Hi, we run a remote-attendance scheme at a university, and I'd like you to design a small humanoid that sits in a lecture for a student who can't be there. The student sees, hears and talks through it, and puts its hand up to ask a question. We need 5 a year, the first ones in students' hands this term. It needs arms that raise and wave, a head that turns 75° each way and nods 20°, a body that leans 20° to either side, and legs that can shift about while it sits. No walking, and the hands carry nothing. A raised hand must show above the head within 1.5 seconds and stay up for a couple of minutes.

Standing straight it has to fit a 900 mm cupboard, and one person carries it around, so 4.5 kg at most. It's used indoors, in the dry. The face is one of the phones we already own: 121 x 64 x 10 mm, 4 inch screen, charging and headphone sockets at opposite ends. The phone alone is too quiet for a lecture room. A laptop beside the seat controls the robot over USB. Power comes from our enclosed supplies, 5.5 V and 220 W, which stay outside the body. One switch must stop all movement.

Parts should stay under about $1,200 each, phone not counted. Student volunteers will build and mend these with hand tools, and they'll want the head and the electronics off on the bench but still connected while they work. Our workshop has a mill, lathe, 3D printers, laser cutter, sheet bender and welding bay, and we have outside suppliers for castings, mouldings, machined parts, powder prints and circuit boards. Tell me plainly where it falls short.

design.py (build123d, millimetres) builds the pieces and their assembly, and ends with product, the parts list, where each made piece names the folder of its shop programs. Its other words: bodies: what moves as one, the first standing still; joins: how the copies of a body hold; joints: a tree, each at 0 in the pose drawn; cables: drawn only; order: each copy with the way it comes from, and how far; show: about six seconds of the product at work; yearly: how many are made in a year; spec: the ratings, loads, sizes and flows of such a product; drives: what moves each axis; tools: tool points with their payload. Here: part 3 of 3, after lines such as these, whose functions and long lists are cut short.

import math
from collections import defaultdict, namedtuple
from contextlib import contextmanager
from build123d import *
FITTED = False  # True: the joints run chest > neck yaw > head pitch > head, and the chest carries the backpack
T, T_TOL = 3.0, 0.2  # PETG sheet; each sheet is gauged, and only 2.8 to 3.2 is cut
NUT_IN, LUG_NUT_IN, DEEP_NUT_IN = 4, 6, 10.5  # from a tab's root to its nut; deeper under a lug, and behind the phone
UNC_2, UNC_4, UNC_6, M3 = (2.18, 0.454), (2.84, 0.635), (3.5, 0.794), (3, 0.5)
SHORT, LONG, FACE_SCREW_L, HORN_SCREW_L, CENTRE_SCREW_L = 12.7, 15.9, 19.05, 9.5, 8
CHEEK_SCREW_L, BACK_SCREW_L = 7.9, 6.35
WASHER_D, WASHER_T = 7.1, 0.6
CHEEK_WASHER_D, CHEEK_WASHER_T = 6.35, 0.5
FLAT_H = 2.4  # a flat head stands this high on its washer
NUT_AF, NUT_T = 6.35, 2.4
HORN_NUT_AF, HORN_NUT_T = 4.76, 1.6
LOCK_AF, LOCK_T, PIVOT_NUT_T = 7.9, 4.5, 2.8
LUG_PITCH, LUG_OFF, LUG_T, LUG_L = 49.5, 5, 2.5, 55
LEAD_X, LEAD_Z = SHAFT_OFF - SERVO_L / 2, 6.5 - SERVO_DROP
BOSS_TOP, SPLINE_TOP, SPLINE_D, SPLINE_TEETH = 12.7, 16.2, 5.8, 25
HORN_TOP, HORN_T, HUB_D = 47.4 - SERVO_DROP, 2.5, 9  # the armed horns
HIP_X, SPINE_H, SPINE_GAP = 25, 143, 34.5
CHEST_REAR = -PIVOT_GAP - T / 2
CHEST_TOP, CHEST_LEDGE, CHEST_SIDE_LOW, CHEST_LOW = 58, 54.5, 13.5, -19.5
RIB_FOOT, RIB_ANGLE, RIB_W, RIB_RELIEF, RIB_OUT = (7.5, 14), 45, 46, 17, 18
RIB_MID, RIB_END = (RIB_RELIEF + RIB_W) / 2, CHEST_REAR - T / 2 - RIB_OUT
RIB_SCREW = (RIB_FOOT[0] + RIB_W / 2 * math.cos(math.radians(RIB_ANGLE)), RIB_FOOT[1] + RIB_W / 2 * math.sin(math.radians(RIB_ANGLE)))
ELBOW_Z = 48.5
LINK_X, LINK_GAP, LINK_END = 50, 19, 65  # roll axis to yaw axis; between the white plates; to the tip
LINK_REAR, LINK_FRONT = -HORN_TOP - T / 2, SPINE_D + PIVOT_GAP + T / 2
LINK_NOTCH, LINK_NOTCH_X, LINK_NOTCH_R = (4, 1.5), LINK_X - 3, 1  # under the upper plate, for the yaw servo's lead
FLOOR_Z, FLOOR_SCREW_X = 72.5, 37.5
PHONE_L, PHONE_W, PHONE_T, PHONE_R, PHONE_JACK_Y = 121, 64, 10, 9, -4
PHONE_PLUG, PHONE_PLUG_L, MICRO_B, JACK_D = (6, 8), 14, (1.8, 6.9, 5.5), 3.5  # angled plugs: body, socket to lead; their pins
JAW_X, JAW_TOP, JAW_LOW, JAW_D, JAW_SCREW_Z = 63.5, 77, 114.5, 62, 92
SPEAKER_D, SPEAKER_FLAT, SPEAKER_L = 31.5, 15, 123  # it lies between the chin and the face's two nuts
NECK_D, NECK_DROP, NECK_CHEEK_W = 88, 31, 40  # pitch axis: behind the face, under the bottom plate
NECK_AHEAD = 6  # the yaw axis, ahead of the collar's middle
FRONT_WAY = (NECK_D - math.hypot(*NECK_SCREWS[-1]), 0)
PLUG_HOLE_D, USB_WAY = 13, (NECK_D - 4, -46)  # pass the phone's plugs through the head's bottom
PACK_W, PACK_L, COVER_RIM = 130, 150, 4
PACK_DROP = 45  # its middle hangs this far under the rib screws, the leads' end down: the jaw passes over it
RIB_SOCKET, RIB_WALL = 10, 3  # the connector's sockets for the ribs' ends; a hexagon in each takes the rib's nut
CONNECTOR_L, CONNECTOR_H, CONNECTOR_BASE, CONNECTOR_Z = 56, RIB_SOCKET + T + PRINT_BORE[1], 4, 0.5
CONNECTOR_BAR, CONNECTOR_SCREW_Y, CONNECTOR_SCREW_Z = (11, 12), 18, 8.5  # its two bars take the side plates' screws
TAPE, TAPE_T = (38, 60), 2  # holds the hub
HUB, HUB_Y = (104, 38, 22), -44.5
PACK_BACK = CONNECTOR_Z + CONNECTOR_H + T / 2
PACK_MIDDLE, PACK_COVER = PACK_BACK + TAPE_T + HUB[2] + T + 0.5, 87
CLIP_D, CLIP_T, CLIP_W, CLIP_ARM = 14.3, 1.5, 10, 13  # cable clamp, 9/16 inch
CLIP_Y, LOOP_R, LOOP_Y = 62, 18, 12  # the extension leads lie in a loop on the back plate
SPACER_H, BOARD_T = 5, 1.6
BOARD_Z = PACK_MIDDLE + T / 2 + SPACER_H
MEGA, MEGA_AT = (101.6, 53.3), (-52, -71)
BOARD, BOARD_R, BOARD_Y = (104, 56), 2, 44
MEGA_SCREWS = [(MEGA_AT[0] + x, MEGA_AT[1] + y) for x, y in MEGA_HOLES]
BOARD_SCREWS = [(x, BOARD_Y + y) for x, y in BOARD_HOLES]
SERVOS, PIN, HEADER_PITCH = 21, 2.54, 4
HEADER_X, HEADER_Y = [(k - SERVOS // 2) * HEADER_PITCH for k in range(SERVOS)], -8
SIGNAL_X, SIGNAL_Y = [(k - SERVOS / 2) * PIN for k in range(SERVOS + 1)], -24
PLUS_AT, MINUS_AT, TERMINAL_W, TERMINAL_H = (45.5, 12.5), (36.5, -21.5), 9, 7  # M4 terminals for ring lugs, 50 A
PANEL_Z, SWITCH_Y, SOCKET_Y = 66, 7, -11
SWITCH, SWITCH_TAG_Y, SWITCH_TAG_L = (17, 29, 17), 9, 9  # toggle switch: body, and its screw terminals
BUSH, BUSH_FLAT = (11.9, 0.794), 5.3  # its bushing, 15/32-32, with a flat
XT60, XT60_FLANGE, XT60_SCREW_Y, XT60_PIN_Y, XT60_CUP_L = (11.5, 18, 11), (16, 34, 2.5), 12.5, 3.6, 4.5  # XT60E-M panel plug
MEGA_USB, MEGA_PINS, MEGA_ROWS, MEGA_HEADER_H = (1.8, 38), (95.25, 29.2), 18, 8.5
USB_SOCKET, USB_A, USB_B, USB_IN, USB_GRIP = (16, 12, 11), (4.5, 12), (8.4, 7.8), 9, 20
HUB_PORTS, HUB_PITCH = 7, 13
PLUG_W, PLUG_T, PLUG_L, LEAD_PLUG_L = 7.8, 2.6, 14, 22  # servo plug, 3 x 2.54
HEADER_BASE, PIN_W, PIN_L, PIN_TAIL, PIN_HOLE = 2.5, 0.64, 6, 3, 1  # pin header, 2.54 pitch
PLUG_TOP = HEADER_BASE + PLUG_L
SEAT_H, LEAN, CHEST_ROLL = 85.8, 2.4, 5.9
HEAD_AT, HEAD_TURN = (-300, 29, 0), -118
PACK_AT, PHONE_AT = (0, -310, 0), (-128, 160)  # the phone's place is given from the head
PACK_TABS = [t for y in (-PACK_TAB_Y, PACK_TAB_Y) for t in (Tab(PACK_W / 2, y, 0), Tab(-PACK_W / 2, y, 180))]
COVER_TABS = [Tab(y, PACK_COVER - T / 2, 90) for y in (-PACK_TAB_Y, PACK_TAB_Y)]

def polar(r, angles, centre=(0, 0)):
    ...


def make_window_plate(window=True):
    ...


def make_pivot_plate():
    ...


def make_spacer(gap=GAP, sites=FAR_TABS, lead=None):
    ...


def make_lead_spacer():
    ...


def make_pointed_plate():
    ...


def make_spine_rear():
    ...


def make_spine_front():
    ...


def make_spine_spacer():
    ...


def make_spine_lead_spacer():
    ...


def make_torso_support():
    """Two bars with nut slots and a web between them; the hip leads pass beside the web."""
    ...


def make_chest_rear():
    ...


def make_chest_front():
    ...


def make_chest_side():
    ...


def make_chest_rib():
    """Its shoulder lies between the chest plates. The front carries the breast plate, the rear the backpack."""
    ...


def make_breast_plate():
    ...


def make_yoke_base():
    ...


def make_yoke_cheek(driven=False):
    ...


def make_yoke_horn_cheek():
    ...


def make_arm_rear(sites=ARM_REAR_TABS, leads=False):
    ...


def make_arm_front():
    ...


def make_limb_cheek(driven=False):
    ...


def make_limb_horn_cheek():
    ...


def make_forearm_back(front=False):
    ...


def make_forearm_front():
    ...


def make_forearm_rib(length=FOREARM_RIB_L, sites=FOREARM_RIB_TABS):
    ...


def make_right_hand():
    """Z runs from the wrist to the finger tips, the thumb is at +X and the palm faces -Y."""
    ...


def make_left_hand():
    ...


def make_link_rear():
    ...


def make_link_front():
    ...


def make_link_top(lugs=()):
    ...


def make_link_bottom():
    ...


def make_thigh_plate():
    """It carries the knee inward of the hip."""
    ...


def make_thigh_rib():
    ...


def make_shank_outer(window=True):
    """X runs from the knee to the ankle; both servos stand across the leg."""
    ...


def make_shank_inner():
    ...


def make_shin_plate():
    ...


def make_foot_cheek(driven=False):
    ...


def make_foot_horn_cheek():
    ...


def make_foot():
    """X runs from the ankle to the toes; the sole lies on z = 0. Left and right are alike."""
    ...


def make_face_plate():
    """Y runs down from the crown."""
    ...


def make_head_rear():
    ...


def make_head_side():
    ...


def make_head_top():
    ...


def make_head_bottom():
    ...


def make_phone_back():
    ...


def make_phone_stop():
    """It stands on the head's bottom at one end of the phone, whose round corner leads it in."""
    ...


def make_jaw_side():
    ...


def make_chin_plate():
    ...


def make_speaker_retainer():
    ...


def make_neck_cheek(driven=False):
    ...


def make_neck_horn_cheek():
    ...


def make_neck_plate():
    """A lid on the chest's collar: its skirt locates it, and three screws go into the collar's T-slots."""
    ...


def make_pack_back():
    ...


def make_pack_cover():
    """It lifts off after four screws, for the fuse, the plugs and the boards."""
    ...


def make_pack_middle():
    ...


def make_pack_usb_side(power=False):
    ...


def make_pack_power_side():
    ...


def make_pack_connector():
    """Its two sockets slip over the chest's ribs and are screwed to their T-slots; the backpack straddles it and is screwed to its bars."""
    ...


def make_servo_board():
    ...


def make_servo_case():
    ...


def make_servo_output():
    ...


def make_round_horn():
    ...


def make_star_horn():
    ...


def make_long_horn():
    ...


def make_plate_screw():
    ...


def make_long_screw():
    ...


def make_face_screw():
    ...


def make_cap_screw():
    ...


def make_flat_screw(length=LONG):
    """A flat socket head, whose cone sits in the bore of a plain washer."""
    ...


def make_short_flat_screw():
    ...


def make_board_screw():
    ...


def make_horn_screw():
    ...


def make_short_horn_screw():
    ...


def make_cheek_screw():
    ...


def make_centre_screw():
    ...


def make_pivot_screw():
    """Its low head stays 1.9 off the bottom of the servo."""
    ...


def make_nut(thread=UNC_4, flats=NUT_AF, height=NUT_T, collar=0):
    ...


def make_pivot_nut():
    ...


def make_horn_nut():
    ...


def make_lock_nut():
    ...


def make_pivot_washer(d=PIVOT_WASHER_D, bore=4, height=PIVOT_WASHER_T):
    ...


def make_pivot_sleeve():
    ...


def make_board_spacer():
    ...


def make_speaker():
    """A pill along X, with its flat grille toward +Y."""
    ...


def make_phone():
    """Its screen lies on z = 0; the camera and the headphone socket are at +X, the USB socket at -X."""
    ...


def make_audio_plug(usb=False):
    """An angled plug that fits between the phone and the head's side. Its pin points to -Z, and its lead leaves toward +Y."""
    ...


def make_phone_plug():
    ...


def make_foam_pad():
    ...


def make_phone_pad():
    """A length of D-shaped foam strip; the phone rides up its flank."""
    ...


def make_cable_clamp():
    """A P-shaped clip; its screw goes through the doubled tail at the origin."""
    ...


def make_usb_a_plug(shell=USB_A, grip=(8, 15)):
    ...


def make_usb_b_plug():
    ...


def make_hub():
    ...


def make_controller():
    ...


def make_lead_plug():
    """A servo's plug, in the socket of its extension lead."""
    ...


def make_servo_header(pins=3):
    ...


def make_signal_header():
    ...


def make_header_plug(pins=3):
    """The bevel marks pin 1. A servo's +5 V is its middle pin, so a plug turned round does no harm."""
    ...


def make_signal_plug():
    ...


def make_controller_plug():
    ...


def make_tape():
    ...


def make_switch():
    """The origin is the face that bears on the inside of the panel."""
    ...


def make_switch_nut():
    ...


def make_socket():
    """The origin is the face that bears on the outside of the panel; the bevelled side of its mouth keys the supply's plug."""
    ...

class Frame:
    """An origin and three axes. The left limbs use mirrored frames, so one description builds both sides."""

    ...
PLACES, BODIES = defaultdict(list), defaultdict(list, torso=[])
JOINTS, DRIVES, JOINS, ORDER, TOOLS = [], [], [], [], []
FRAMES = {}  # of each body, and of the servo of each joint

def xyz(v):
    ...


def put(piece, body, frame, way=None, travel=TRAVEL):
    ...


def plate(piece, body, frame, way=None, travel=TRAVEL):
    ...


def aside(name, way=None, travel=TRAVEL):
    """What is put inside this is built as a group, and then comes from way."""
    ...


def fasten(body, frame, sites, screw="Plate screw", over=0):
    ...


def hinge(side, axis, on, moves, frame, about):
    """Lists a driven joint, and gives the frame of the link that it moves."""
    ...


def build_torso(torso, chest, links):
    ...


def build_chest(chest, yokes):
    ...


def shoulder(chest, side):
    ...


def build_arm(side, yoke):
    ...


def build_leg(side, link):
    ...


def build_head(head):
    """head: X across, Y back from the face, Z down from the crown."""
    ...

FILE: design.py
def build_backpack(pack):
    body, connector = RIDES["pack"], pack.to(0, -PACK_DROP, CONNECTOR_Z)
    back, middle, cover = (pack.to(z=z) for z in (PACK_BACK, PACK_MIDDLE, PACK_COVER))
    power, usb = pack.to((PACK_W + T) / 2, axes="y z x"), pack.to(-(PACK_W + T) / 2, axes="y z -x")
    bars = [connector.to(s * PACK_W / 2, t * CONNECTOR_SCREW_Y, CONNECTOR_SCREW_Z, "z y x" if s > 0 else "z y -x") for s in (1, -1) for t in (1, -1)]
    with aside("connector", pack.z):
        put("Pack connector", body, connector)
        for s in (1, -1):
            socket = connector.to(s * RIB_SCREW[0]).turn("z", -s * RIB_ANGLE)
            put("Plate screw", body, socket.to(z=RIB_SOCKET + T), travel=LONG)
            if not FITTED:
                put("Nut", body, socket.to(z=RIB_SOCKET, axes="y x -z"), travel=LONG)
        for site in bars:
            put("Nut", body, site.to(z=-NUT_IN - NUT_T), -pack.z, 14)
    with aside("backpack", pack.z):
        plate("Pack USB side", body, usb)
        layer = plate("Pack back", body, back, pack.x)
        clamp = back.to(-LOOP_R - CLIP_ARM, CLIP_Y, T / 2)
        put("Cable clamp", body, clamp)
        put("Plate screw", body, clamp.to(z=-T, axes="x y -z"))
        put("Nut", body, clamp.to(z=2 * CLIP_T), travel=8)
        tape = put("Hook-and-loop tape", body, back.to(0, HUB_Y, T / 2, "y x z"))
        JOINS.extend([[tape, layer, "glue"], [tape, put("USB hub", body, back.to(0, HUB_Y, T / 2 + TAPE_T)), "glue"]])
        with aside("boards", pack.x):
            plate("Pack middle", body, middle)
            for piece, (x, y), points in (("Controller", MEGA_AT, MEGA_SCREWS), ("Servo board", (0, BOARD_Y), BOARD_SCREWS)):
                for at in points:
                    put("Board spacer", body, middle.to(*at, T / 2))
                board = put(piece, body, pack.to(x, y, BOARD_Z))
                for at in points:
                    put("Board screw", body, pack.to(*at, BOARD_Z + BOARD_T))
                    put("Nut", body, middle.to(*at, -T / 2, "x y -z"))
            # Plugs are held by their sprung contacts and pull off by hand
            for piece, plug, frame in [("Signal header", "Signal plug", SIGNAL)] + [("Servo header", "Header plug", f) for f in HEADERS]:
                header = put(piece, body, frame)
                JOINS.extend([[header, board, "solder"], [put(plug, body, frame.to(z=HEADER_BASE)), header, "press"]])
            JOINS.append([put("Controller plug", body, OUTPUTS), "Controller-1", "press"])
        with aside("power panel", pack.x):
            plate("Pack power side", body, power)
            put("Power switch", body, power.to(SWITCH_Y, PANEL_Z, -T / 2), -power.z)
            put("Switch nut", body, power.to(SWITCH_Y, PANEL_Z, T / 2))
            put("Power socket", body, power.to(SOCKET_Y, PANEL_Z, T / 2))
            for z in (PANEL_Z + XT60_SCREW_Y, PANEL_Z - XT60_SCREW_Y):
                put("Plate screw", body, power.to(SOCKET_Y, z, T / 2 + XT60_FLANGE[2]))
                put("Nut", body, power.to(SOCKET_Y, z, -T / 2, "x y -z"))
        for frame in (middle, back):
            fasten(body, frame.to(axes="x y -z"), PACK_TABS)
        for port in HUB_PLUGS:
            JOINS.append([put("USB A plug", body, port), "USB hub-1", "press"])
        JOINS.append([put("USB B plug", body, USB_PORT), "Controller-1", "press"])
        plate("Pack cover", body, cover)
        for frame in (usb, power):
            fasten(body, frame, COVER_TABS)
    for site in bars:
        put("Plate screw", body, site.to(z=T), travel=LONG)


SIDES, MIRROR = {"left": -1, "right": 1}, {"left": "-x y z", "right": "x y z"}
WORLD = FRAMES["bench"] = Frame()
TORSO = FRAMES["torso"] = WORLD.to(z=SEAT_H).turn("-y", LEAN)
CHEST = hinge("", "chest roll", "torso", "chest", TORSO.to(z=SPINE_H), "y")[1]
if FITTED:
    RIDES = {"bench": "torso", "head": "head", "pack": "chest"}
    CROWN = CHEST_TOP + T + HORN_TOP + ELBOW_Z + NECK_DROP + T / 2 + FLOOR_Z
    HEAD = CHEST.to(0, CHEST_REAR + LUG_PITCH / 2 + NECK_AHEAD + NECK_D, CROWN, "x -y -z")
    PHONE = HEAD.to(0, T, FLOOR_Z - T / 2 - PHONE_W / 2, "x -z y")
    PACK = CHEST.to(0, RIB_END + RIB_SOCKET + CONNECTOR_Z, RIB_SCREW[1] - PACK_DROP, "-x -z -y")
else:
    RIDES = {"bench": "torso", "head": "torso", "pack": "torso"}
    HEAD = WORLD.to(*HEAD_AT).turn("z", HEAD_TURN).to(axes="-x -y z")
    PHONE = HEAD.to(*PHONE_AT, PHONE_T, "x -y -z")
    PACK = WORLD.to(*PACK_AT)
FRAMES["pack"] = PACK
PHONE_PLUGS = {"Audio plug": PHONE.to(PHONE_L / 2, PHONE_JACK_Y, PHONE_T / 2, "-z y x"), "Phone plug": PHONE.to(-PHONE_L / 2, 0, PHONE_T / 2, "z y -x")}
HEADERS = [PACK.to(x, BOARD_Y + HEADER_Y, BOARD_Z + BOARD_T, "y x z") for x in HEADER_X]
SIGNAL = PACK.to(0, BOARD_Y + SIGNAL_Y, BOARD_Z + BOARD_T)
OUTPUTS = PACK.to(*MEGA_AT, BOARD_Z + BOARD_T).to(*MEGA_PINS, MEGA_HEADER_H)
USB_PORT = PACK.to(*MEGA_AT, BOARD_Z + BOARD_T).to(MEGA_USB[0] - USB_SOCKET[0] / 2, MEGA_USB[1], USB_SOCKET[2] / 2, "y z -x")
HUB_PLUGS = [PACK.to((k - HUB_PORTS // 2) * HUB_PITCH, HUB_Y - HUB[1] / 2, PACK_BACK + TAPE_T + (T + HUB[2]) / 2, "x z -y") for k in (0, 2)]
LINKS = {side: hinge(side, "hip roll", "torso", f"{side} hip link", TORSO.to(axes=MIRROR[side]).to(HIP_X), "-y") for side in SIDES}
YOKES = {side: hinge(side, "shoulder pitch", "chest", f"{side} yoke", shoulder(CHEST, side), "x") for side in SIDES}
build_torso(TORSO, CHEST, LINKS)
for side in SIDES:
    build_leg(side, LINKS[side][1])
build_chest(CHEST, YOKES)
for side in SIDES:
    build_arm(side, YOKES[side][1])
build_head(HEAD)
build_backpack(PACK)


# ================================================================ wiring
# Servo rail, 5.5 V, 40 A: a servo takes 0.9 A at its rated torque and 1.8 A at stall or on starting, so 21 take 19 A and 38 A at peak.
#   Enclosed 5 V supply, trimmed to 5.5 > XT60 inlet (30 A, 60 A peak) > 50 A toggle switch, which cuts all drives > terminal J1 of the
#   servo board > 30 A fuse F1 > a 2 A resettable fuse for each servo, F2 to F22 > headers J3 to J23. The return goes from terminal J24
#   straight to the inlet. These wires are 12 AWG silicone, with ring lugs. F1 guards the inlet and its own holder, and passes the peak of a start.
# Each servo has its driver and its potentiometer inside, and no brake. The k-th joint of LEADS takes its pulse from controller
#   pin D(21 + k), through wire k of J2 and header J(2 + k), an extension lead, the lead plug and its own brown, red and orange lead.
#   The extension leads are 22 AWG. At stall the farthest servo loses 0.43 V in fuse and leads; with ten starting together it keeps 4.8 V.
# Logic rail, 5 V, 3 A: USB hub, on its own adapter > one USB cable to the controller, 0.5 A, whose ground joins the servo rail's at J2,
#   and one through the neck to the phone, 0.5 A, which charges it and carries face, camera and voice.
# The speaker runs on its own battery, is charged through its retainer's window, and takes its sound from the phone's socket.
# The supply, the hub's adapter and the lead to the host stay outside; the cables end at their sockets
WIRE_D, EXTENSION_D, POWER_D, USB_D, PHONE_LEAD_D, LYING = 1.1, 1.3, 4, 4, 3, 4  # LYING: below this a lead runs level
BUNDLE = [p for r, n in ((0, 1), (3, 7), (5.7, 13)) for p in polar(r, [k * 360 / n for k in range(n)])]  # the leads in the clamp
WIRE_COLOURS = ("#8a3b32 plastic", "#d81e2a plastic", "#ff9a1e plastic")
CABLES = []


def way(*legs):
    """Points (body, place) from legs (link, point, point, ...); each point is given in its link's frame."""
    return [(RIDES.get(link, link), FRAMES[link].at(*p)) for link, *points in legs for p in points]


def headings(points, first=None, last=None):
    """The direction of a cable at each of its points; it levels out where it comes down to the bench."""
    runs = [(b[1] - a[1]) for a, b in zip(points, points[1:])]
    ways = []
    for (_, point), a, b in zip(points, runs[:1] + runs, runs + runs[-1:]):
        heading = (a.normalized() * b.length + b.normalized() * a.length).normalized()
        most = max(0, 2 * (point.Z - LYING) / max(a.length, b.length))
        rise = max(-most, min(most, heading.Z))
        ways.append(Vector(heading.X, heading.Y).normalized() * math.sqrt(1 - rise ** 2) + Vector(0, 0, rise))
    return [first or ways[0], *ways[1:-1], last or ways[-1]]


def cable(d, finish, points, ways):
    CABLES.append({"d": d, "finish": finish, "through": [[body, xyz(p), xyz(w)] for (body, p), w in zip(points, ways)]})


def round_cable(d, finish, points, first=None, last=None):
    cable(d, finish, points, headings(points, first, last))


def servo_lead(joint, points, straight):
    """Three wires side by side from the servo to its plug; gives the plug's body and frame."""
    seat, body = FRAMES[joint + " servo"]
    points = [(body, seat.at(LEAD_X - d, 0, LEAD_Z)) for d in (0, straight)] + points
    ways = [-seat.x, -seat.x, *headings(points)[2:]]
    across = [seat.y]
    for k, heading in enumerate(ways[1:]):
        side = (across[-1] - heading * across[-1].dot(heading)).normalized()
        face = Vector(0, 0, 1) if points[k + 1][1].Z <= LYING else Vector(0, 2, -1)  # flat on the bench, else flat side to the back
        flat = heading.cross(face.normalized())
        across.append(flat.normalized() * math.copysign(1, flat.dot(side)) if k > 1 and flat.length > 0.5 else side)
    for offset, colour in zip((-WIRE_D, 0, WIRE_D), WIRE_COLOURS):
        cable(WIRE_D, colour, [(b, p + side * offset) for (b, p), side in zip(points, across)], ways)
    return points[-1][0], Frame(points[-1][1], across[-1], ways[-1].cross(across[-1]), ways[-1])


def three_core(points, start, last):
    """Three parallel wires bundled in a triangle; they leave along the Z of the frame start."""
    ways = headings(points, start.z, last)
    across = [start.x]
    for heading in ways[1:]:
        across.append((across[-1] - heading * across[-1].dot(heading)).normalized())
    for u, v in polar(EXTENSION_D / math.sqrt(3), (0, 120, 240)):
        cable(EXTENSION_D, "black rubber", [(b, p + side * u + w.cross(side) * v) for (b, p), side, w in zip(points, across, ways)], ways)


def down_the_arm(side, layer):
    """From an upper arm past the front of the yoke, through a loop of slack before the chest, and down the front of the spine."""
    s = SIDES[side]
    return way((f"{side} yoke", (42, 48 + 3 * layer, -38), (14, 50 + 3 * layer, -16)),
               ("chest", (s * 62, 60 + 3 * layer, 8), (s * 40, 98 + 3 * layer, -8), (s * 22, 120 + 3 * layer, -48)),
               ("torso", (s * 14, 88 + 3 * layer, 68), (s * 12, 50 + 3 * layer, 38), (s * 2, 48 + 3 * layer, -22)),
               ("bench", (s * 2, 36 + 3 * layer, 22 - 2 * layer)))


def along_the_thigh(side, layer):
    """Along the inside of a thigh, from its middle towards the hip."""
    return way((f"{side} thigh", (-52 - 3 * layer, -9, -78), (-48 - 3 * layer, -11, -50)))


def knee_lead(side):
    """Down the back of the shank, out of the thigh's way, and round to its inner side; then the extension lead's way."""
    shank = f"{side} shank"
    return (7, way((shank, (-4, -24, -6), (-11, -25, -24), (-24, -17, -35), (-26, 0, -38))),
            way((shank, (-32, 34, -24), (-42, 16, 4))) + along_the_thigh(side, 0))


def yaw_notch(side):
    """Through the notch in a hip link's rear plate."""
    z = (LINK_GAP - LINK_NOTCH[1]) / 2
    return way((f"{side} hip link", (LINK_NOTCH_X + 0.5, LINK_REAR + 4.5, z - 0.1), (LINK_NOTCH_X, LINK_REAR, z),
                (LINK_NOTCH_X + 0.5, LINK_REAR - 6.5, z - 1)))


# joint: straight length out of the servo, the lead's way to its plug, and the way of the extension lead
LEADS = {
    "neck yaw": (9, way(("neck", (0, -26, 29), (-16, -32, 36), (-40, -30, 39))),
                 way(("head", (-104, 56, 112), (-112, 50, 40), (-140, 42, 2)), ("bench", (-330, -160, 2), (-120, -175, 2)))),
    "head pitch": (7, way(("neck", (-11.5, -24, 0), (-25, -23.5, 7)), ("head", (-44, 62, 119))),
                   way(("head", (-96, 64, 100), (-102, 60, 35), (-134, 54, 2)), ("bench", (-345, -170, 2), (-120, -180, 2)))),
    "left hip yaw": (2, yaw_notch("left") + way(
        ("left hip link", (49, -35, 1), (51, -35, -15)),
        ("bench", (-85, -33, 52), (-101, -33, 40), (-119, -24, 44), (-150, 21, 16), (-172, 24, 7), (-190, 33, 14), (-231, 42, 14),
         (-252, 37, 9), (-262, 25, 4))), way(("bench", (-270, -40, 2), (-215, -130, 2), (-110, -168, 2)))),
    "left hip pitch": (3, way(
        ("left hip", (-4, -6, -18.5), (-2, -14, -18.8), (2, -21, -18.5)),
        ("bench", (-102, -24, 3), (-130, -12, 2), (-154, 0, 2), (-169, 18, 17), (-152, 42, 26)), ("left thigh", (38, 14, -60), (20, 22, -68))),
        way(("left thigh", (-24, 28, -78), (-46, 12, -66), (-54, -8, -48)))),
    "left shoulder pitch": (10, way(
        ("chest", (-47, -22, 37), (-38, -30, 33), (-22, -30, 24), (-10, -28, 13)),
        ("torso", (-7, -22, 142), (-13, -20, 126), (-21, -20, 101), (-36, -26, 69), (-55, -35, 35), (-61, -35, 13), (-57, -33, -1),
         (-59, -30, -20), (-53, -28, -32), (-40, -26, -37))), way(("bench", (-2, -34, 32), (-4, -66, 10)))),
    "left hip roll": (14, way(
        ("bench", (-21, 10, 42), (-17, 4, 24), (-5, 2, 16), (7, 0, 28), (-6, -2, 47), (-26, -9, 52), (-43, -21, 44), (-53, -31, 26),
         (-50, -37, 8), (-37, -39, 3))), way(("bench", (8, -76, 2)))),
    "left ankle": (7, way(("left shank", (-3, -25, -138), (7, -25, -122), (22, -21, -111), (35, -11, -108), (50, -10, -108))),
                   way(("left shank", (86, -16, -94), (62, -25, -72), (0, -22, -66), (-36, -14, -44), (-42, -3, 4)))
                   + along_the_thigh("left", 1)),
    "left knee": knee_lead("left"),
    "left elbow": (9, way(
        ("left upper arm", (-8, 32, -48), (-22, 41, -51), (-35, 40, -66), (-38, 34, -100), (-29, 30, -117), (-7, 29, -130), (18, 28, -132),
         (41, 30, -121), (53, 34, -94), (50, 40, -74))), way(("left upper arm", (46, 48, -20), (32, 52, 10), (8, 56, 18))) + down_the_arm("left", 2)),

    "left arm twist": (6.5, way(
        ("left upper arm", (0, 24, -14), (-3, 28, 1), (-14, 24, 8), (-22, 14, 2), (-28, -5, -12), (-36, -20, -24), (-34, -40, -32),
         (-23, -51, -37), (12, -52, -41), (37, -36, -34), (52, -8, -12), (44, 11, -1), (35, 29, -3), (25, 38, 1))),
        way(("left upper arm", (-6, 66, 16))) + down_the_arm("left", 1)),
    "left shoulder roll": (6, way(
        ("left shoulder", (4, -3, 22), (14, -1, 20), (22, -2, 6), (21, -15, -7), (12, -29, -18), (-9, -29, -22), (-29, -21, -22),
         (-31, 3, -24), (-22, 28, -36), (0, 34, -44)), ("left upper arm", (18, 27, 5), (30, 16, -5))),
        way(("left upper arm", (62, 8, -22), (60, 38, -8), (26, 56, 8))) + down_the_arm("left", 0)),
    "right arm twist": (6.5, way(
        ("right upper arm", (0, 24, -14), (-14, 27, -1), (-33, 8, 0), (-37, -23, -4), (-24, -52, -12), (-5, -58, -21), (13, -54, -25),
         (26, -19, -25), (23, 10, -25), (17, 23, -12))), way(("right upper arm", (0, 56, 18))) + down_the_arm("right", 0)),
    "right elbow": (9, way(
        ("right upper arm", (-8, 30, -46), (-23, 33, -48), (-39, 20, -56), (-41, -6, -66), (-28, -20, -76), (-10, -25, -76), (10, -27, -78),
         (29, -24, -80), (43, -10, -68)), ("right forearm", (38, 8, -18), (32, 20, -42), (20, 22, -66))),
        way(("right forearm", (-4, 28, -98), (-14, 36, -66)), ("right upper arm", (0, 56, 12))) + down_the_arm("right", 1)),
    "right knee": knee_lead("right"),
    "right ankle": (7, way(("right shank", (-4, -24, -139), (-12, -24, -121), (-26, -18, -104), (-28, -12, -88))),
                    way(("right shank", (-37, -8, -40), (-42, -3, 4))) + along_the_thigh("right", 1)),
    "chest roll": (9, way(
        ("chest", (-1, 14, 31), (-2, 3, 36), (-2, -7, 36.5), (5, -16, 34), (11, -19, 41), (3, -20, 49), (-13, -22, 55), (-28, -28, 58),
         (-40, -35, 51), (-45, -36, 37), (-48, -24, 11)),
        ("torso", (-48, -16, 136), (-41, -12, 121), (-26, -9, 111), (-9, -8, 103))),
        way(("torso", (19, -7, 76), (5, -7, 48), (0, -10, 10), (0, -14, -30)), ("bench", (4, -38, 9)))),
    "right hip roll": (14, way(("bench", (33, 6, 36), (33, -12, 20), (27, -25, 14), (18, -37, 13))), way(("bench", (-3, -84, 8)))),
    "right hip pitch": (3, way(
        ("right hip", (-4.3, -6.3, -18.5), (-5.5, -14, -18), (-10, -21, -13), (-20, -25, 0), (-29, -26, 17), (-21, -27, 26), (16, -27, 24),
         (30, -29, 16), (18, -33, 1)),
        ("bench", (72, -32, 6), (48, -21, 5), (35, -14, 7))), way(("bench", (2, -14, 10), (0, -36, 4)))),
    "right shoulder pitch": (10, way(
        ("chest", (56, -20, 30), (68, -25, 22), (80, -38, 5)),
        ("torso", (88, -52, 121), (97, -58, 93), (99, -58, 67), (94, -54, 42), (89, -50, 14)),
        ("bench", (82, -46, 72), (75, -43, 52), (79, -42, 38), (90, -42, 34))),
        way(("bench", (122, -52, 12), (100, -110, 2), (70, -160, 2)))),
    "right hip yaw": (2, yaw_notch("right") + way(
        ("right hip link", (51, -35, 4), (62, -37, -2)),
        ("bench", (96, -38, 78), (93, -48, 61), (81, -54, 40), (71, -42, 10), (70, -54, 3), (87, -60, 8), (122, -72, 10), (142, -80, 6),
         (143, -94, 4), (135, -105, 3))), way(("bench", (96, -152, 2)))),
    "right shoulder roll": (6, way(
        ("right shoulder", (-2, -2, 22.5), (-13, 0, 21.5), (-21, 0, 11), (-22, -2, -8), (-23, -20, -32), (-24, -40, -49)),
        ("torso", (95, -50, 102), (103, -53, 67), (112, -51, 42), (128, -48, 14), (141, -46, -2))),
        way(("bench", (178, -50, 42), (186, -84, 6), (160, -140, 2), (110, -172, 2)))),
}
if FITTED:  # the chest's leads drop between back and backpack, the neck's hang in loops down the front
    for joint, x, low, start in (("left shoulder pitch", -50, -40, []), ("right shoulder pitch", 50, 40, []),
                                 ("chest roll", 0, 26, [(0, 14, 31), (0, 3, 36), (0, -7, 35)])):
        LEADS[joint] = (9, way(("chest", *start, (x, -17, 26), (x, -18, -20), (low, -21, -84), (low, -42, -102))),
                        way(("pack", (-low, PACK_L / 2 + 48, 62), (-low / 3, PACK_L / 2 + 62, 44))))
    for layer, joint in enumerate(("neck yaw", "head pitch"), 3):
        LEADS[joint] = (*LEADS[joint][:2], way(("chest", (-100 - layer, 60, 90), (-70, 70 + 3 * layer, 50))) + down_the_arm("left", layer)[3:])


def wire_servos():
    edge = PACK_L / 2
    for k, (x, header, (u, v), (joint, (straight, lead, extension))) in enumerate(zip(HEADER_X, HEADERS, BUNDLE, LEADS.items())):
        body, plug = servo_lead(joint, lead, straight)
        put("Lead plug", body, plug, -Vector(0, 1, -1).normalized(), 5)
        points = [(body, plug.at(z=LEAD_PLUG_L))] + extension
        if points[-1][1].Y > -100 and points[-1][1].Z < SEAT_H:  # those from under the pelvis lie in one bundle
            across, up = (k - SERVOS // 2) // 2 * 2.9, 1.5 + k % 2 * 2.9
            points += way(("bench", *[(across, y, up) for y in (8, -60, -130)[:2 if FITTED else 3] if y < points[-1][1].Y - 15]))
        # The loop before the clamp gives 120 of slack to the limbs, and the clamp keeps their pull off the headers.
        r, z = LOOP_R + u, PACK_BACK + T / 2 + CLIP_T + CLIP_D / 2 + v
        points += way(("pack", (r, edge + 30, z - 5), (r, edge, z + 1), (r, LOOP_Y, z), (0, LOOP_Y - r, z), (-r, LOOP_Y, z),
                       (-r, CLIP_Y, z), (-r, edge - 5, z), (-r, edge + 6, z + 3), ((x - r) / 2, edge + 24, BOARD_Z), (x, edge + 2, PACK_COVER - 10),
                       (x, BOARD_Y + HEADER_Y + 12, PACK_COVER - 6)))
        three_core(points + [(RIDES["pack"], header.at(z=PLUG_TOP))], plug, -header.z)


def wire_backpack():
    body = RIDES["pack"]
    pins = [(k % 2, 1 + k // 2) for k in range(SERVOS)] + [(0, MEGA_ROWS - 1)]  # column and row of D22 to D42, and of ground
    rise = PACK.z * (PACK_COVER - 3 - BOARD_Z - BOARD_T)
    for k, (x, (column, row)) in enumerate(zip(SIGNAL_X, pins)):
        start, end = SIGNAL.to(x), OUTPUTS.to((column - 0.5) * PIN, ((MEGA_ROWS - 1) / 2 - row) * PIN, -MEGA_HEADER_H)
        run = (end.o - start.o).normalized()
        points = (start.at(z=PLUG_TOP), start.o + rise + run * 12, end.o + rise - run * 8, end.at(z=MEGA_HEADER_H + PLUG_L))
        cable(WIRE_D, "#ff9a1e plastic" if k < SERVOS else "black rubber", [(body, p) for p in points], (PACK.z, run, run, -PACK.z))
    cup, tag = PACK_W / 2 + T - XT60[2] - XT60_CUP_L, PACK_W / 2 - SWITCH[2] - SWITCH_TAG_L
    plus, minus = ((x, BOARD_Y + y - TERMINAL_W / 2, BOARD_Z + BOARD_T + TERMINAL_H) for x, y in (PLUS_AT, MINUS_AT))
    bend = range(270, 89, -45)
    turn = [(x, y, PANEL_Z - 7) for x, y in polar(14, bend, (19, (SOCKET_Y + SWITCH_Y) / 2))]
    to_switch = way(("pack", (cup, SOCKET_Y, PANEL_Z - XT60_PIN_Y), *turn, (tag, SWITCH_Y, PANEL_Z - SWITCH_TAG_Y)))
    cable(POWER_D, "red rubber", to_switch, [-PACK.x, *(PACK.x * y - PACK.y * x for x, y in polar(1, bend)), PACK.x])
    round_cable(POWER_D, "red rubber", way(("pack", (tag + 4, SWITCH_Y + 3.5, PANEL_Z + SWITCH_TAG_Y), (46, 31, 68), plus)), PACK.y, PACK.y)
    down = PACK.y - PACK.z / 3
    back = way(("pack", (cup, SOCKET_Y, PANEL_Z + XT60_PIN_Y), (41, -6.3, 68.5), (minus[0], 5, 65), minus))
    cable(POWER_D, "black rubber", back, [w.normalized() for w in (-PACK.x, PACK.y - PACK.x - PACK.z / 4, down, down)])
    ends = [(body, port.at(z=USB_GRIP)) for port in (USB_PORT, HUB_PLUGS[0])]
    bow = way(("pack", (-102, -49, 55), (-100, -82, 46), (-78, -102, 40), (-52, -102, 35)))
    round_cable(USB_D, "black rubber", [ends[0], *bow, ends[1]], USB_PORT.z, -HUB_PLUGS[0].z)


def wire_phone():
    """The speaker's lead and the USB lead go through the head's bottom, and are long enough to let the phone out."""
    audio, usb = (frame.to(0, PHONE_PLUG_L, PHONE_PLUG[0] / 2) for frame in PHONE_PLUGS.values())
    (depth, x), body = USB_WAY, RIDES["head"]
    if FITTED:
        to_neck = way(("pack", (-5, -102, 28), (32, -106, 10)), ("chest", (-86, -24, 72), (-130, 0, 72), (-128, 36, 86), (-92, 34, 100)))
        inside = [way(("head", (6, 66, 48), (25, 58, 24), (52, 36, 16), (62, 19, 14))), way(("head", (-50, 70, 32), (-60, 44, 14), (-63, 20, 11)))]
    else:
        to_neck = (way(("pack", (-22, -112, 16), (-60, -124, 2), (-125, -80, 2)), ("bench", (-220, -215, 2), (-372, -172, 2)))
                   + way(("head", (-150, 68, 2), (-112, 74, 30), (-96, 80, 84))))
        inside = [way(("head", (-8, 66, 45), (-36, 80, 24), (-60, 92, 9), (-71, 106, 3), (-67, 128, 4))),
                  way(("head", (x, depth - 4, 36), (-60, 78, 10), (-86, 82, 2), (-160, 98, 2), (-186, 120, 3)))]
    from_speaker = way(("head", (0, T + SPEAKER_FLAT + SPEAKER_D / 2, JAW_SCREW_Z), (0, FRONT_WAY[0], FLOOR_Z + 5)))
    three_core(from_speaker + inside[0] + [(body, audio.o)], HEAD.to(axes="x z y"), -audio.y)
    through = way(("head", (x - 20, depth, FLOOR_Z + 26), (x, depth, FLOOR_Z + 6), (x, depth, FLOOR_Z - 8)))
    points = [(RIDES["pack"], HUB_PLUGS[1].at(z=USB_GRIP)), *to_neck, *through, *inside[1], (body, usb.o)]
    round_cable(PHONE_LEAD_D, "black rubber", points, HUB_PLUGS[1].z, -usb.y)


wire_servos()
wire_backpack()
wire_phone()


def copies(name, piece):
    return [place * piece for place in PLACES[name]]


if __name__ == "__main__":
    assembly = Compound(children=[
        *copies("Spine rear", make_spine_rear()),  # Spine rear
        *copies("Spine front", make_spine_front()),  # Spine front
        *copies("Spine spacer", make_spine_spacer()),  # Spine spacer
        *copies("Spine lead spacer", make_spine_lead_spacer()),  # Spine lead spacer
        *copies("Torso support", make_torso_support()),  # Torso support
        *copies("Chest rear", make_chest_rear()),  # Chest rear
        *copies("Chest front", make_chest_front()),  # Chest front
        *copies("Chest side", make_chest_side()),  # Chest side
        *copies("Chest rib", make_chest_rib()),  # Chest rib
        *copies("Breast plate", make_breast_plate()),  # Breast plate
        *copies("Window plate", make_window_plate()),  # Window plate
        *copies("Pivot plate", make_pivot_plate()),  # Pivot plate
        *copies("Spacer", make_spacer()),  # Spacer
        *copies("Lead spacer", make_lead_spacer()),  # Lead spacer
        *copies("Pointed plate", make_pointed_plate()),  # Pointed plate
        *copies("Yoke base", make_yoke_base()),  # Yoke base
        *copies("Yoke cheek", make_yoke_cheek()),  # Yoke cheek
        *copies("Yoke horn cheek", make_yoke_horn_cheek()),  # Yoke horn cheek
        *copies("Arm rear", make_arm_rear()),  # Arm rear
        *copies("Arm front", make_arm_front()),  # Arm front
        *copies("Limb cheek", make_limb_cheek()),  # Limb cheek
        *copies("Limb horn cheek", make_limb_horn_cheek()),  # Limb horn cheek
        *copies("Forearm back", make_forearm_back()),  # Forearm back
        *copies("Forearm front", make_forearm_front()),  # Forearm front
        *copies("Forearm rib", make_forearm_rib()),  # Forearm rib
        *copies("Left hand", make_left_hand()),  # Left hand
        *copies("Right hand", make_right_hand()),  # Right hand
        *copies("Link rear", make_link_rear()),  # Link rear
        *copies("Link front", make_link_front()),  # Link front
        *copies("Link top", make_link_top()),  # Link top
        *copies("Link bottom", make_link_bottom()),  # Link bottom
        *copies("Thigh plate", make_thigh_plate()),  # Thigh plate
        *copies("Thigh rib", make_thigh_rib()),  # Thigh rib
        *copies("Shank outer", make_shank_outer()),  # Shank outer
        *copies("Shank inner", make_shank_inner()),  # Shank inner
        *copies("Shin plate", make_shin_plate()),  # Shin plate
        *copies("Foot cheek", make_foot_cheek()),  # Foot cheek
        *copies("Foot horn cheek", make_foot_horn_cheek()),  # Foot horn cheek
        *copies("Foot", make_foot()),  # Foot
        *copies("Face plate", make_face_plate()),  # Face plate
        *copies("Head rear", make_head_rear()),  # Head rear
        *copies("Head side", make_head_side()),  # Head side
        *copies("Head top", make_head_top()),  # Head top
        *copies("Head bottom", make_head_bottom()),  # Head bottom
        *copies("Phone back", make_phone_back()),  # Phone back
        *copies("Phone stop", make_phone_stop()),  # Phone stop
        *copies("Jaw side", make_jaw_side()),  # Jaw side
        *copies("Chin plate", make_chin_plate()),  # Chin plate
        *copies("Speaker retainer", make_speaker_retainer()),  # Speaker retainer
        *copies("Neck cheek", make_neck_cheek()),  # Neck cheek
        *copies("Neck horn cheek", make_neck_horn_cheek()),  # Neck horn cheek
        *copies("Neck plate", make_neck_plate()),  # Neck plate
        *copies("Pack back", make_pack_back()),  # Pack back
        *copies("Pack middle", make_pack_middle()),  # Pack middle
        *copies("Pack cover", make_pack_cover()),  # Pack cover
        *copies("Pack USB side", make_pack_usb_side()),  # Pack USB side
        *copies("Pack power side", make_pack_power_side()),  # Pack power side
        *copies("Pack connector", make_pack_connector()),  # Pack connector
        *copies("Servo board", make_servo_board()),  # Servo board
        *copies("Servo case", make_servo_case()),  # Servo case
        *copies("Servo output", make_servo_output()),  # Servo output
        *copies("Round horn", make_round_horn()),  # Round horn
        *copies("Star horn", make_star_horn()),  # Star horn
        *copies("Long horn", make_long_horn()),  # Long horn
        *copies("Centre screw", make_centre_screw()),  # Centre screw
        *copies("Horn screw", make_horn_screw()),  # Horn screw
        *copies("Short horn screw", make_short_horn_screw()),  # Short horn screw
        *copies("Cheek screw", make_cheek_screw()),  # Cheek screw
        *copies("Horn nut", make_horn_nut()),  # Horn nut
        *copies("Plate screw", make_plate_screw()),  # Plate screw
        *copies("Black screw", make_face_screw()),  # Black screw
        *copies("Face screw", make_face_screw()),  # Face screw
        *copies("Long screw", make_long_screw()),  # Long screw
        *copies("Cap screw", make_cap_screw()),  # Cap screw
        *copies("Flat screw", make_flat_screw()),  # Flat screw
        *copies("Short flat screw", make_short_flat_screw()),  # Short flat screw
        *copies("Board screw", make_board_screw()),  # Board screw
        *copies("Nut", make_nut()),  # Nut
        *copies("Pivot screw", make_pivot_screw()),  # Pivot screw
        *copies("Pivot nut", make_pivot_nut()),  # Pivot nut
        *copies("Pivot sleeve", make_pivot_sleeve()),  # Pivot sleeve
        *copies("Pivot washer", make_pivot_washer()),  # Pivot washer
        *copies("Lock nut", make_lock_nut()),  # Lock nut
        *copies("Board spacer", make_board_spacer()),  # Board spacer
        *copies("Controller", make_controller()),  # Controller
        *copies("USB hub", make_hub()),  # USB hub
        *copies("Speaker", make_speaker()),  # Speaker
        *copies("Audio plug", make_audio_plug()),  # Audio plug
        *copies("Phone", make_phone()),  # Phone
        *copies("Phone plug", make_phone_plug()),  # Phone plug
        *copies("Foam pad", make_foam_pad()),  # Foam pad
        *copies("Phone pad", make_phone_pad()),  # Phone pad
        *copies("Cable clamp", make_cable_clamp()),  # Cable clamp
        *copies("USB A plug", make_usb_a_plug()),  # USB A plug
        *copies("USB B plug", make_usb_b_plug()),  # USB B plug
        *copies("Power switch", make_switch()),  # Power switch
        *copies("Switch nut", make_switch_nut()),  # Switch nut
        *copies("Power socket", make_socket()),  # Power socket
        *copies("Lead plug", make_lead_plug()),  # Lead plug
        *copies("Servo header", make_servo_header()),  # Servo header
        *copies("Signal header", make_signal_header()),  # Signal header
        *copies("Header plug", make_header_plug()),  # Header plug
        *copies("Signal plug", make_signal_plug()),  # Signal plug
        *copies("Controller plug", make_controller_plug()),  # Controller plug
        *copies("Hook-and-loop tape", make_tape()),  # Hook-and-loop tape
    ])


# ================================================================ the product
def made(names, material, finish):
    return {name: {"folder": name.lower().replace(" ", "_"), "material": material, "finish": finish} for name in names}


def thread(size, male, z0, z1, x=0, y=0):
    return {"male": male, "d": size[0], "pitch": size[1], "from": [x, y, z0], "to": [x, y, z1]}


def screw(name, size, length, finish="stainless steel"):
    return {"bought": name, "material": "stainless steel 304", "finish": finish, "threads": [thread(size, True, 0, -length)]}


def nut(name, size, height):
    return {"bought": name, "material": "stainless steel 304", "finish": "stainless steel", "threads": [thread(size, False, 0, height)]}


def legs(**angles):
    return {f"{side} {axis.replace('_', ' ')}": angle for side in SIDES for axis, angle in angles.items()}


SERVO = "hobby servo Power HD 1201MG, 4.8 to 6 V, 12.2 kg cm, metal gears, two ball bearings"
FACE_SCREW = "button head socket screw 4-40 x 3/4 with captive washer and nylon patch"
PIECES = {
    **made([
        "Spine rear", "Spine front", "Chest rear", "Chest front", "Breast plate", "Yoke cheek", "Yoke horn cheek", "Limb cheek",
        "Limb horn cheek", "Link rear", "Link front", "Shin plate", "Foot cheek", "Foot horn cheek", "Neck cheek",
        "Neck horn cheek", "Pack back", "Pack middle"], "PETG", "#0e0c0e plastic"),
    **made([
        "Spine spacer", "Spine lead spacer", "Chest side", "Window plate", "Pivot plate", "Yoke base", "Forearm back",
        "Forearm front", "Link top", "Link bottom", "Thigh plate", "Shank outer", "Shank inner", "Face plate", "Head rear",
        "Head top", "Head bottom", "Chin plate", "Speaker retainer", "Pack USB side", "Pack power side"], "PETG", "#f6f2f0 plastic"),
    **made([
        "Chest rib", "Spacer", "Lead spacer", "Pointed plate", "Arm rear", "Arm front", "Forearm rib", "Thigh rib", "Head side",
        "Phone back", "Phone stop", "Jaw side", "Pack cover"], "PETG", "clear"),
    **made(["Left hand", "Right hand", "Foot"], "PLA", "#1f3f82 plastic"),
    **made(["Torso support", "Neck plate", "Pack connector"], "PLA", "#1c1a1c plastic"),
    **made(["Servo board"], "FR4", "green"),
    "Servo case": {"bought": SERVO, "material": "PA6", "finish": "#39353a plastic", "grams": 55},
    "Servo output": {"bought": SERVO, "material": "brass C360", "finish": "brass", "grams": 5, "threads": [thread(M3, False, SPLINE_TOP, SPLINE_TOP - 8)]},
    "Round horn": {"bought": "round servo horn, 25 teeth, holes opened to 2.4", "material": "PA6", "finish": "black plastic"},
    "Star horn": {"bought": "six-armed servo horn, 25 teeth, holes opened to 2.4", "material": "PA6", "finish": "black plastic"},
    "Long horn": {"bought": "two-armed servo horn, 25 teeth, holes opened to 2.4", "material": "PA6", "finish": "black plastic"},
    "Centre screw": screw("pan head screw M3 x 8 with nylon patch", M3, CENTRE_SCREW_L, "blackened steel"),
    "Horn screw": screw("pan head screw 2-56 x 3/8 with nylon patch", UNC_2, HORN_SCREW_L),
    "Short horn screw": screw("pan head screw 2-56 x 1/4", UNC_2, BACK_SCREW_L),
    "Cheek screw": screw("pan head screw 2-56 x 5/16 with captive washer and nylon patch", UNC_2, CHEEK_SCREW_L - CHEEK_WASHER_T),
    "Horn nut": nut("hex nut 2-56", UNC_2, HORN_NUT_T),
    "Plate screw": screw("button head socket screw 4-40 x 1/2 with captive washer and nylon patch", UNC_4, SHORT - WASHER_T),
    "Long screw": screw("button head socket screw 4-40 x 5/8 with captive washer and nylon patch", UNC_4, LONG - WASHER_T),
    "Face screw": screw(FACE_SCREW, UNC_4, FACE_SCREW_L - WASHER_T),
    "Black screw": screw(FACE_SCREW + ", black oxide", UNC_4, FACE_SCREW_L - WASHER_T, "blackened steel"),
    "Cap screw": screw("socket cap screw 4-40 x 1/2 with captive washer and nylon patch", UNC_4, SHORT - WASHER_T),
    "Flat screw": screw("flat head socket screw 4-40 x 5/8 with nylon patch, on a plain washer", UNC_4, LONG - FLAT_H),
    "Short flat screw": screw("flat head socket screw 4-40 x 1/2 with nylon patch, on a plain washer", UNC_4, SHORT - FLAT_H),
    "Board screw": screw("socket cap screw 4-40 x 1/2", UNC_4, SHORT),
    "Nut": nut("hex nut 4-40", UNC_4, NUT_T),
    "Pivot screw": screw("low head socket cap screw 6-32 x 5/8", UNC_6, LONG),
    "Pivot nut": nut("hex nut 6-32", UNC_6, PIVOT_NUT_T),
    "Pivot sleeve": {"bought": "round spacer no. 6, 3/16 x 5/32", "material": "stainless steel 304", "finish": "stainless steel"},
    "Pivot washer": {"bought": "washer no. 6, 0.156 x 0.312", "material": "stainless steel 304", "finish": "stainless steel"},
    "Lock nut": nut("nylon-insert lock nut 6-32", UNC_6, LOCK_T),
    "Board spacer": {"bought": "nylon spacer 6 x 3.2 x 5", "material": "PA6", "finish": "white plastic"},
    "Controller": {"bought": "Arduino Mega 2560 controller board, 5 V", "material": "FR4", "finish": "#14628c plastic", "grams": 37},
    "USB hub": {"bought": "seven-port USB 2.0 hub, 5 V", "material": "ABS", "finish": "black plastic", "grams": 70},
    "Speaker": {"bought": "portable mini speaker 3 W, self-powered, with a 3.5 mm lead", "material": "ABS", "finish": "#9a98a2 plastic", "grams": 110},
    "Audio plug": {"bought": "angled 3.5 mm stereo plug of the speaker's lead", "material": "PVC", "finish": "black plastic", "grams": 2},
    "Phone": {"bought": "smartphone 121 x 64 x 10, 4 inch screen", "material": "ABS", "finish": "black plastic", "grams": 125},
    "Phone plug": {"bought": "angled micro-B plug of a USB cable", "material": "PVC", "finish": "black plastic", "grams": 2},
    "Foam pad": {"bought": "self-adhesive foam pad 12 x 12 x 3", "material": "foam", "finish": "black rubber"},
    "Phone pad": {"bought": "self-adhesive D-shaped foam strip 12 x 4, 20 long", "material": "foam", "finish": "#f6f2f0 plastic"},
    "Cable clamp": {"bought": "nylon cable clamp 9/16 inch", "material": "PA6", "finish": "white plastic"},
    "USB A plug": {"bought": "A plug of a USB cable", "material": "PVC", "finish": "black plastic", "grams": 4},
    "USB B plug": {"bought": "B plug of a USB cable", "material": "PVC", "finish": "black plastic", "grams": 4},
    "Power switch": {"bought": "heavy-duty toggle switch, on-off, 50 A at 12 V DC, screw terminals", "material": "bakelite", "finish": "black plastic",
                     "grams": 28, "threads": [thread(BUSH, True, 0, 10)]},
    "Switch nut": nut("panel nut 15/32-32", BUSH, 2.4),
    "Power socket": {"bought": "XT60E-M panel power connector, 30 A, 60 A peak", "material": "PA6", "finish": "#e8b818 plastic", "grams": 7},
    "Lead plug": {"bought": "three-pin servo plug in the socket of its extension lead", "material": "PA6", "finish": "black plastic", "grams": 1},
    "Servo header": {"bought": "pin header 1 x 3, 2.54 pitch", "material": "brass C360", "finish": "black plastic", "grams": 0.2},
    "Signal header": {"bought": "pin header 1 x 22, 2.54 pitch", "material": "brass C360", "finish": "black plastic", "grams": 1.5},
    "Header plug": {"bought": "three-pin plug of a servo extension lead, 2.54 pitch", "material": "PA6", "finish": "black plastic", "grams": 0.5},
    "Signal plug": {"bought": "22-pin socket plug, 2.54 pitch", "material": "PA6", "finish": "black plastic", "grams": 3},
    "Controller plug": {"bought": "2 x 18 pin plug, 2.54 pitch", "material": "PA6", "finish": "black plastic", "grams": 4},
    "Hook-and-loop tape": {"bought": "self-adhesive hook-and-loop tape 38 x 60", "material": "PA6", "finish": "black plastic", "grams": 2},
}

product = {
    "name": "Ambassador Robot 001",
    "yearly": 5,
    "pieces": PIECES,
    "bodies": dict(BODIES),
    "joints": JOINTS,
    "drives": DRIVES,
    "joins": JOINS,
    "tools": TOOLS,
    "cables": CABLES,
    "order": ORDER,
    "show": [
        {"move": {"right shoulder pitch": 60, "right shoulder roll": 45, "right elbow": 40, "left shoulder pitch": 35, "left shoulder roll": 15,
                  "head pitch": 15, "neck yaw": 50}, "seconds": 0.9},
        {"move": {"right shoulder pitch": 135, "right elbow": 10, "chest roll": -12, "left elbow": 45, "left arm twist": -30,
                  "head pitch": -15, "neck yaw": -50}, "seconds": 1},
        {"move": {"right arm twist": 45, "right elbow": 45, "left shoulder roll": 50, "head pitch": 0, "neck yaw": 0}, "seconds": 0.8},
        {"move": {"right arm twist": -40, "right elbow": 10, "chest roll": 6, **legs(hip_pitch=15, knee=26, ankle=-15)}, "seconds": 0.9},
        {"move": {"right arm twist": 45, "right elbow": 45, **legs(hip_yaw=-10, hip_roll=3), "left knee": 29, "right knee": 27.5}, "seconds": 0.9},
        {"move": {"right shoulder pitch": 60, "right arm twist": 0, "right elbow": 30, "chest roll": 0, "left shoulder roll": 15, "left arm twist": 0,
                  **legs(hip_yaw=0, hip_roll=0, hip_pitch=0, knee=0, ankle=0)}, "seconds": 0.9},
        {"move": {"right shoulder pitch": 0, "right shoulder roll": 0, "right elbow": 0, "left shoulder pitch": 0, "left shoulder roll": 0,
                  "left elbow": 0}, "seconds": 0.9},
    ],
    "spec": {"grams": 4100, "volts": 5.5, "watts": 220},
}
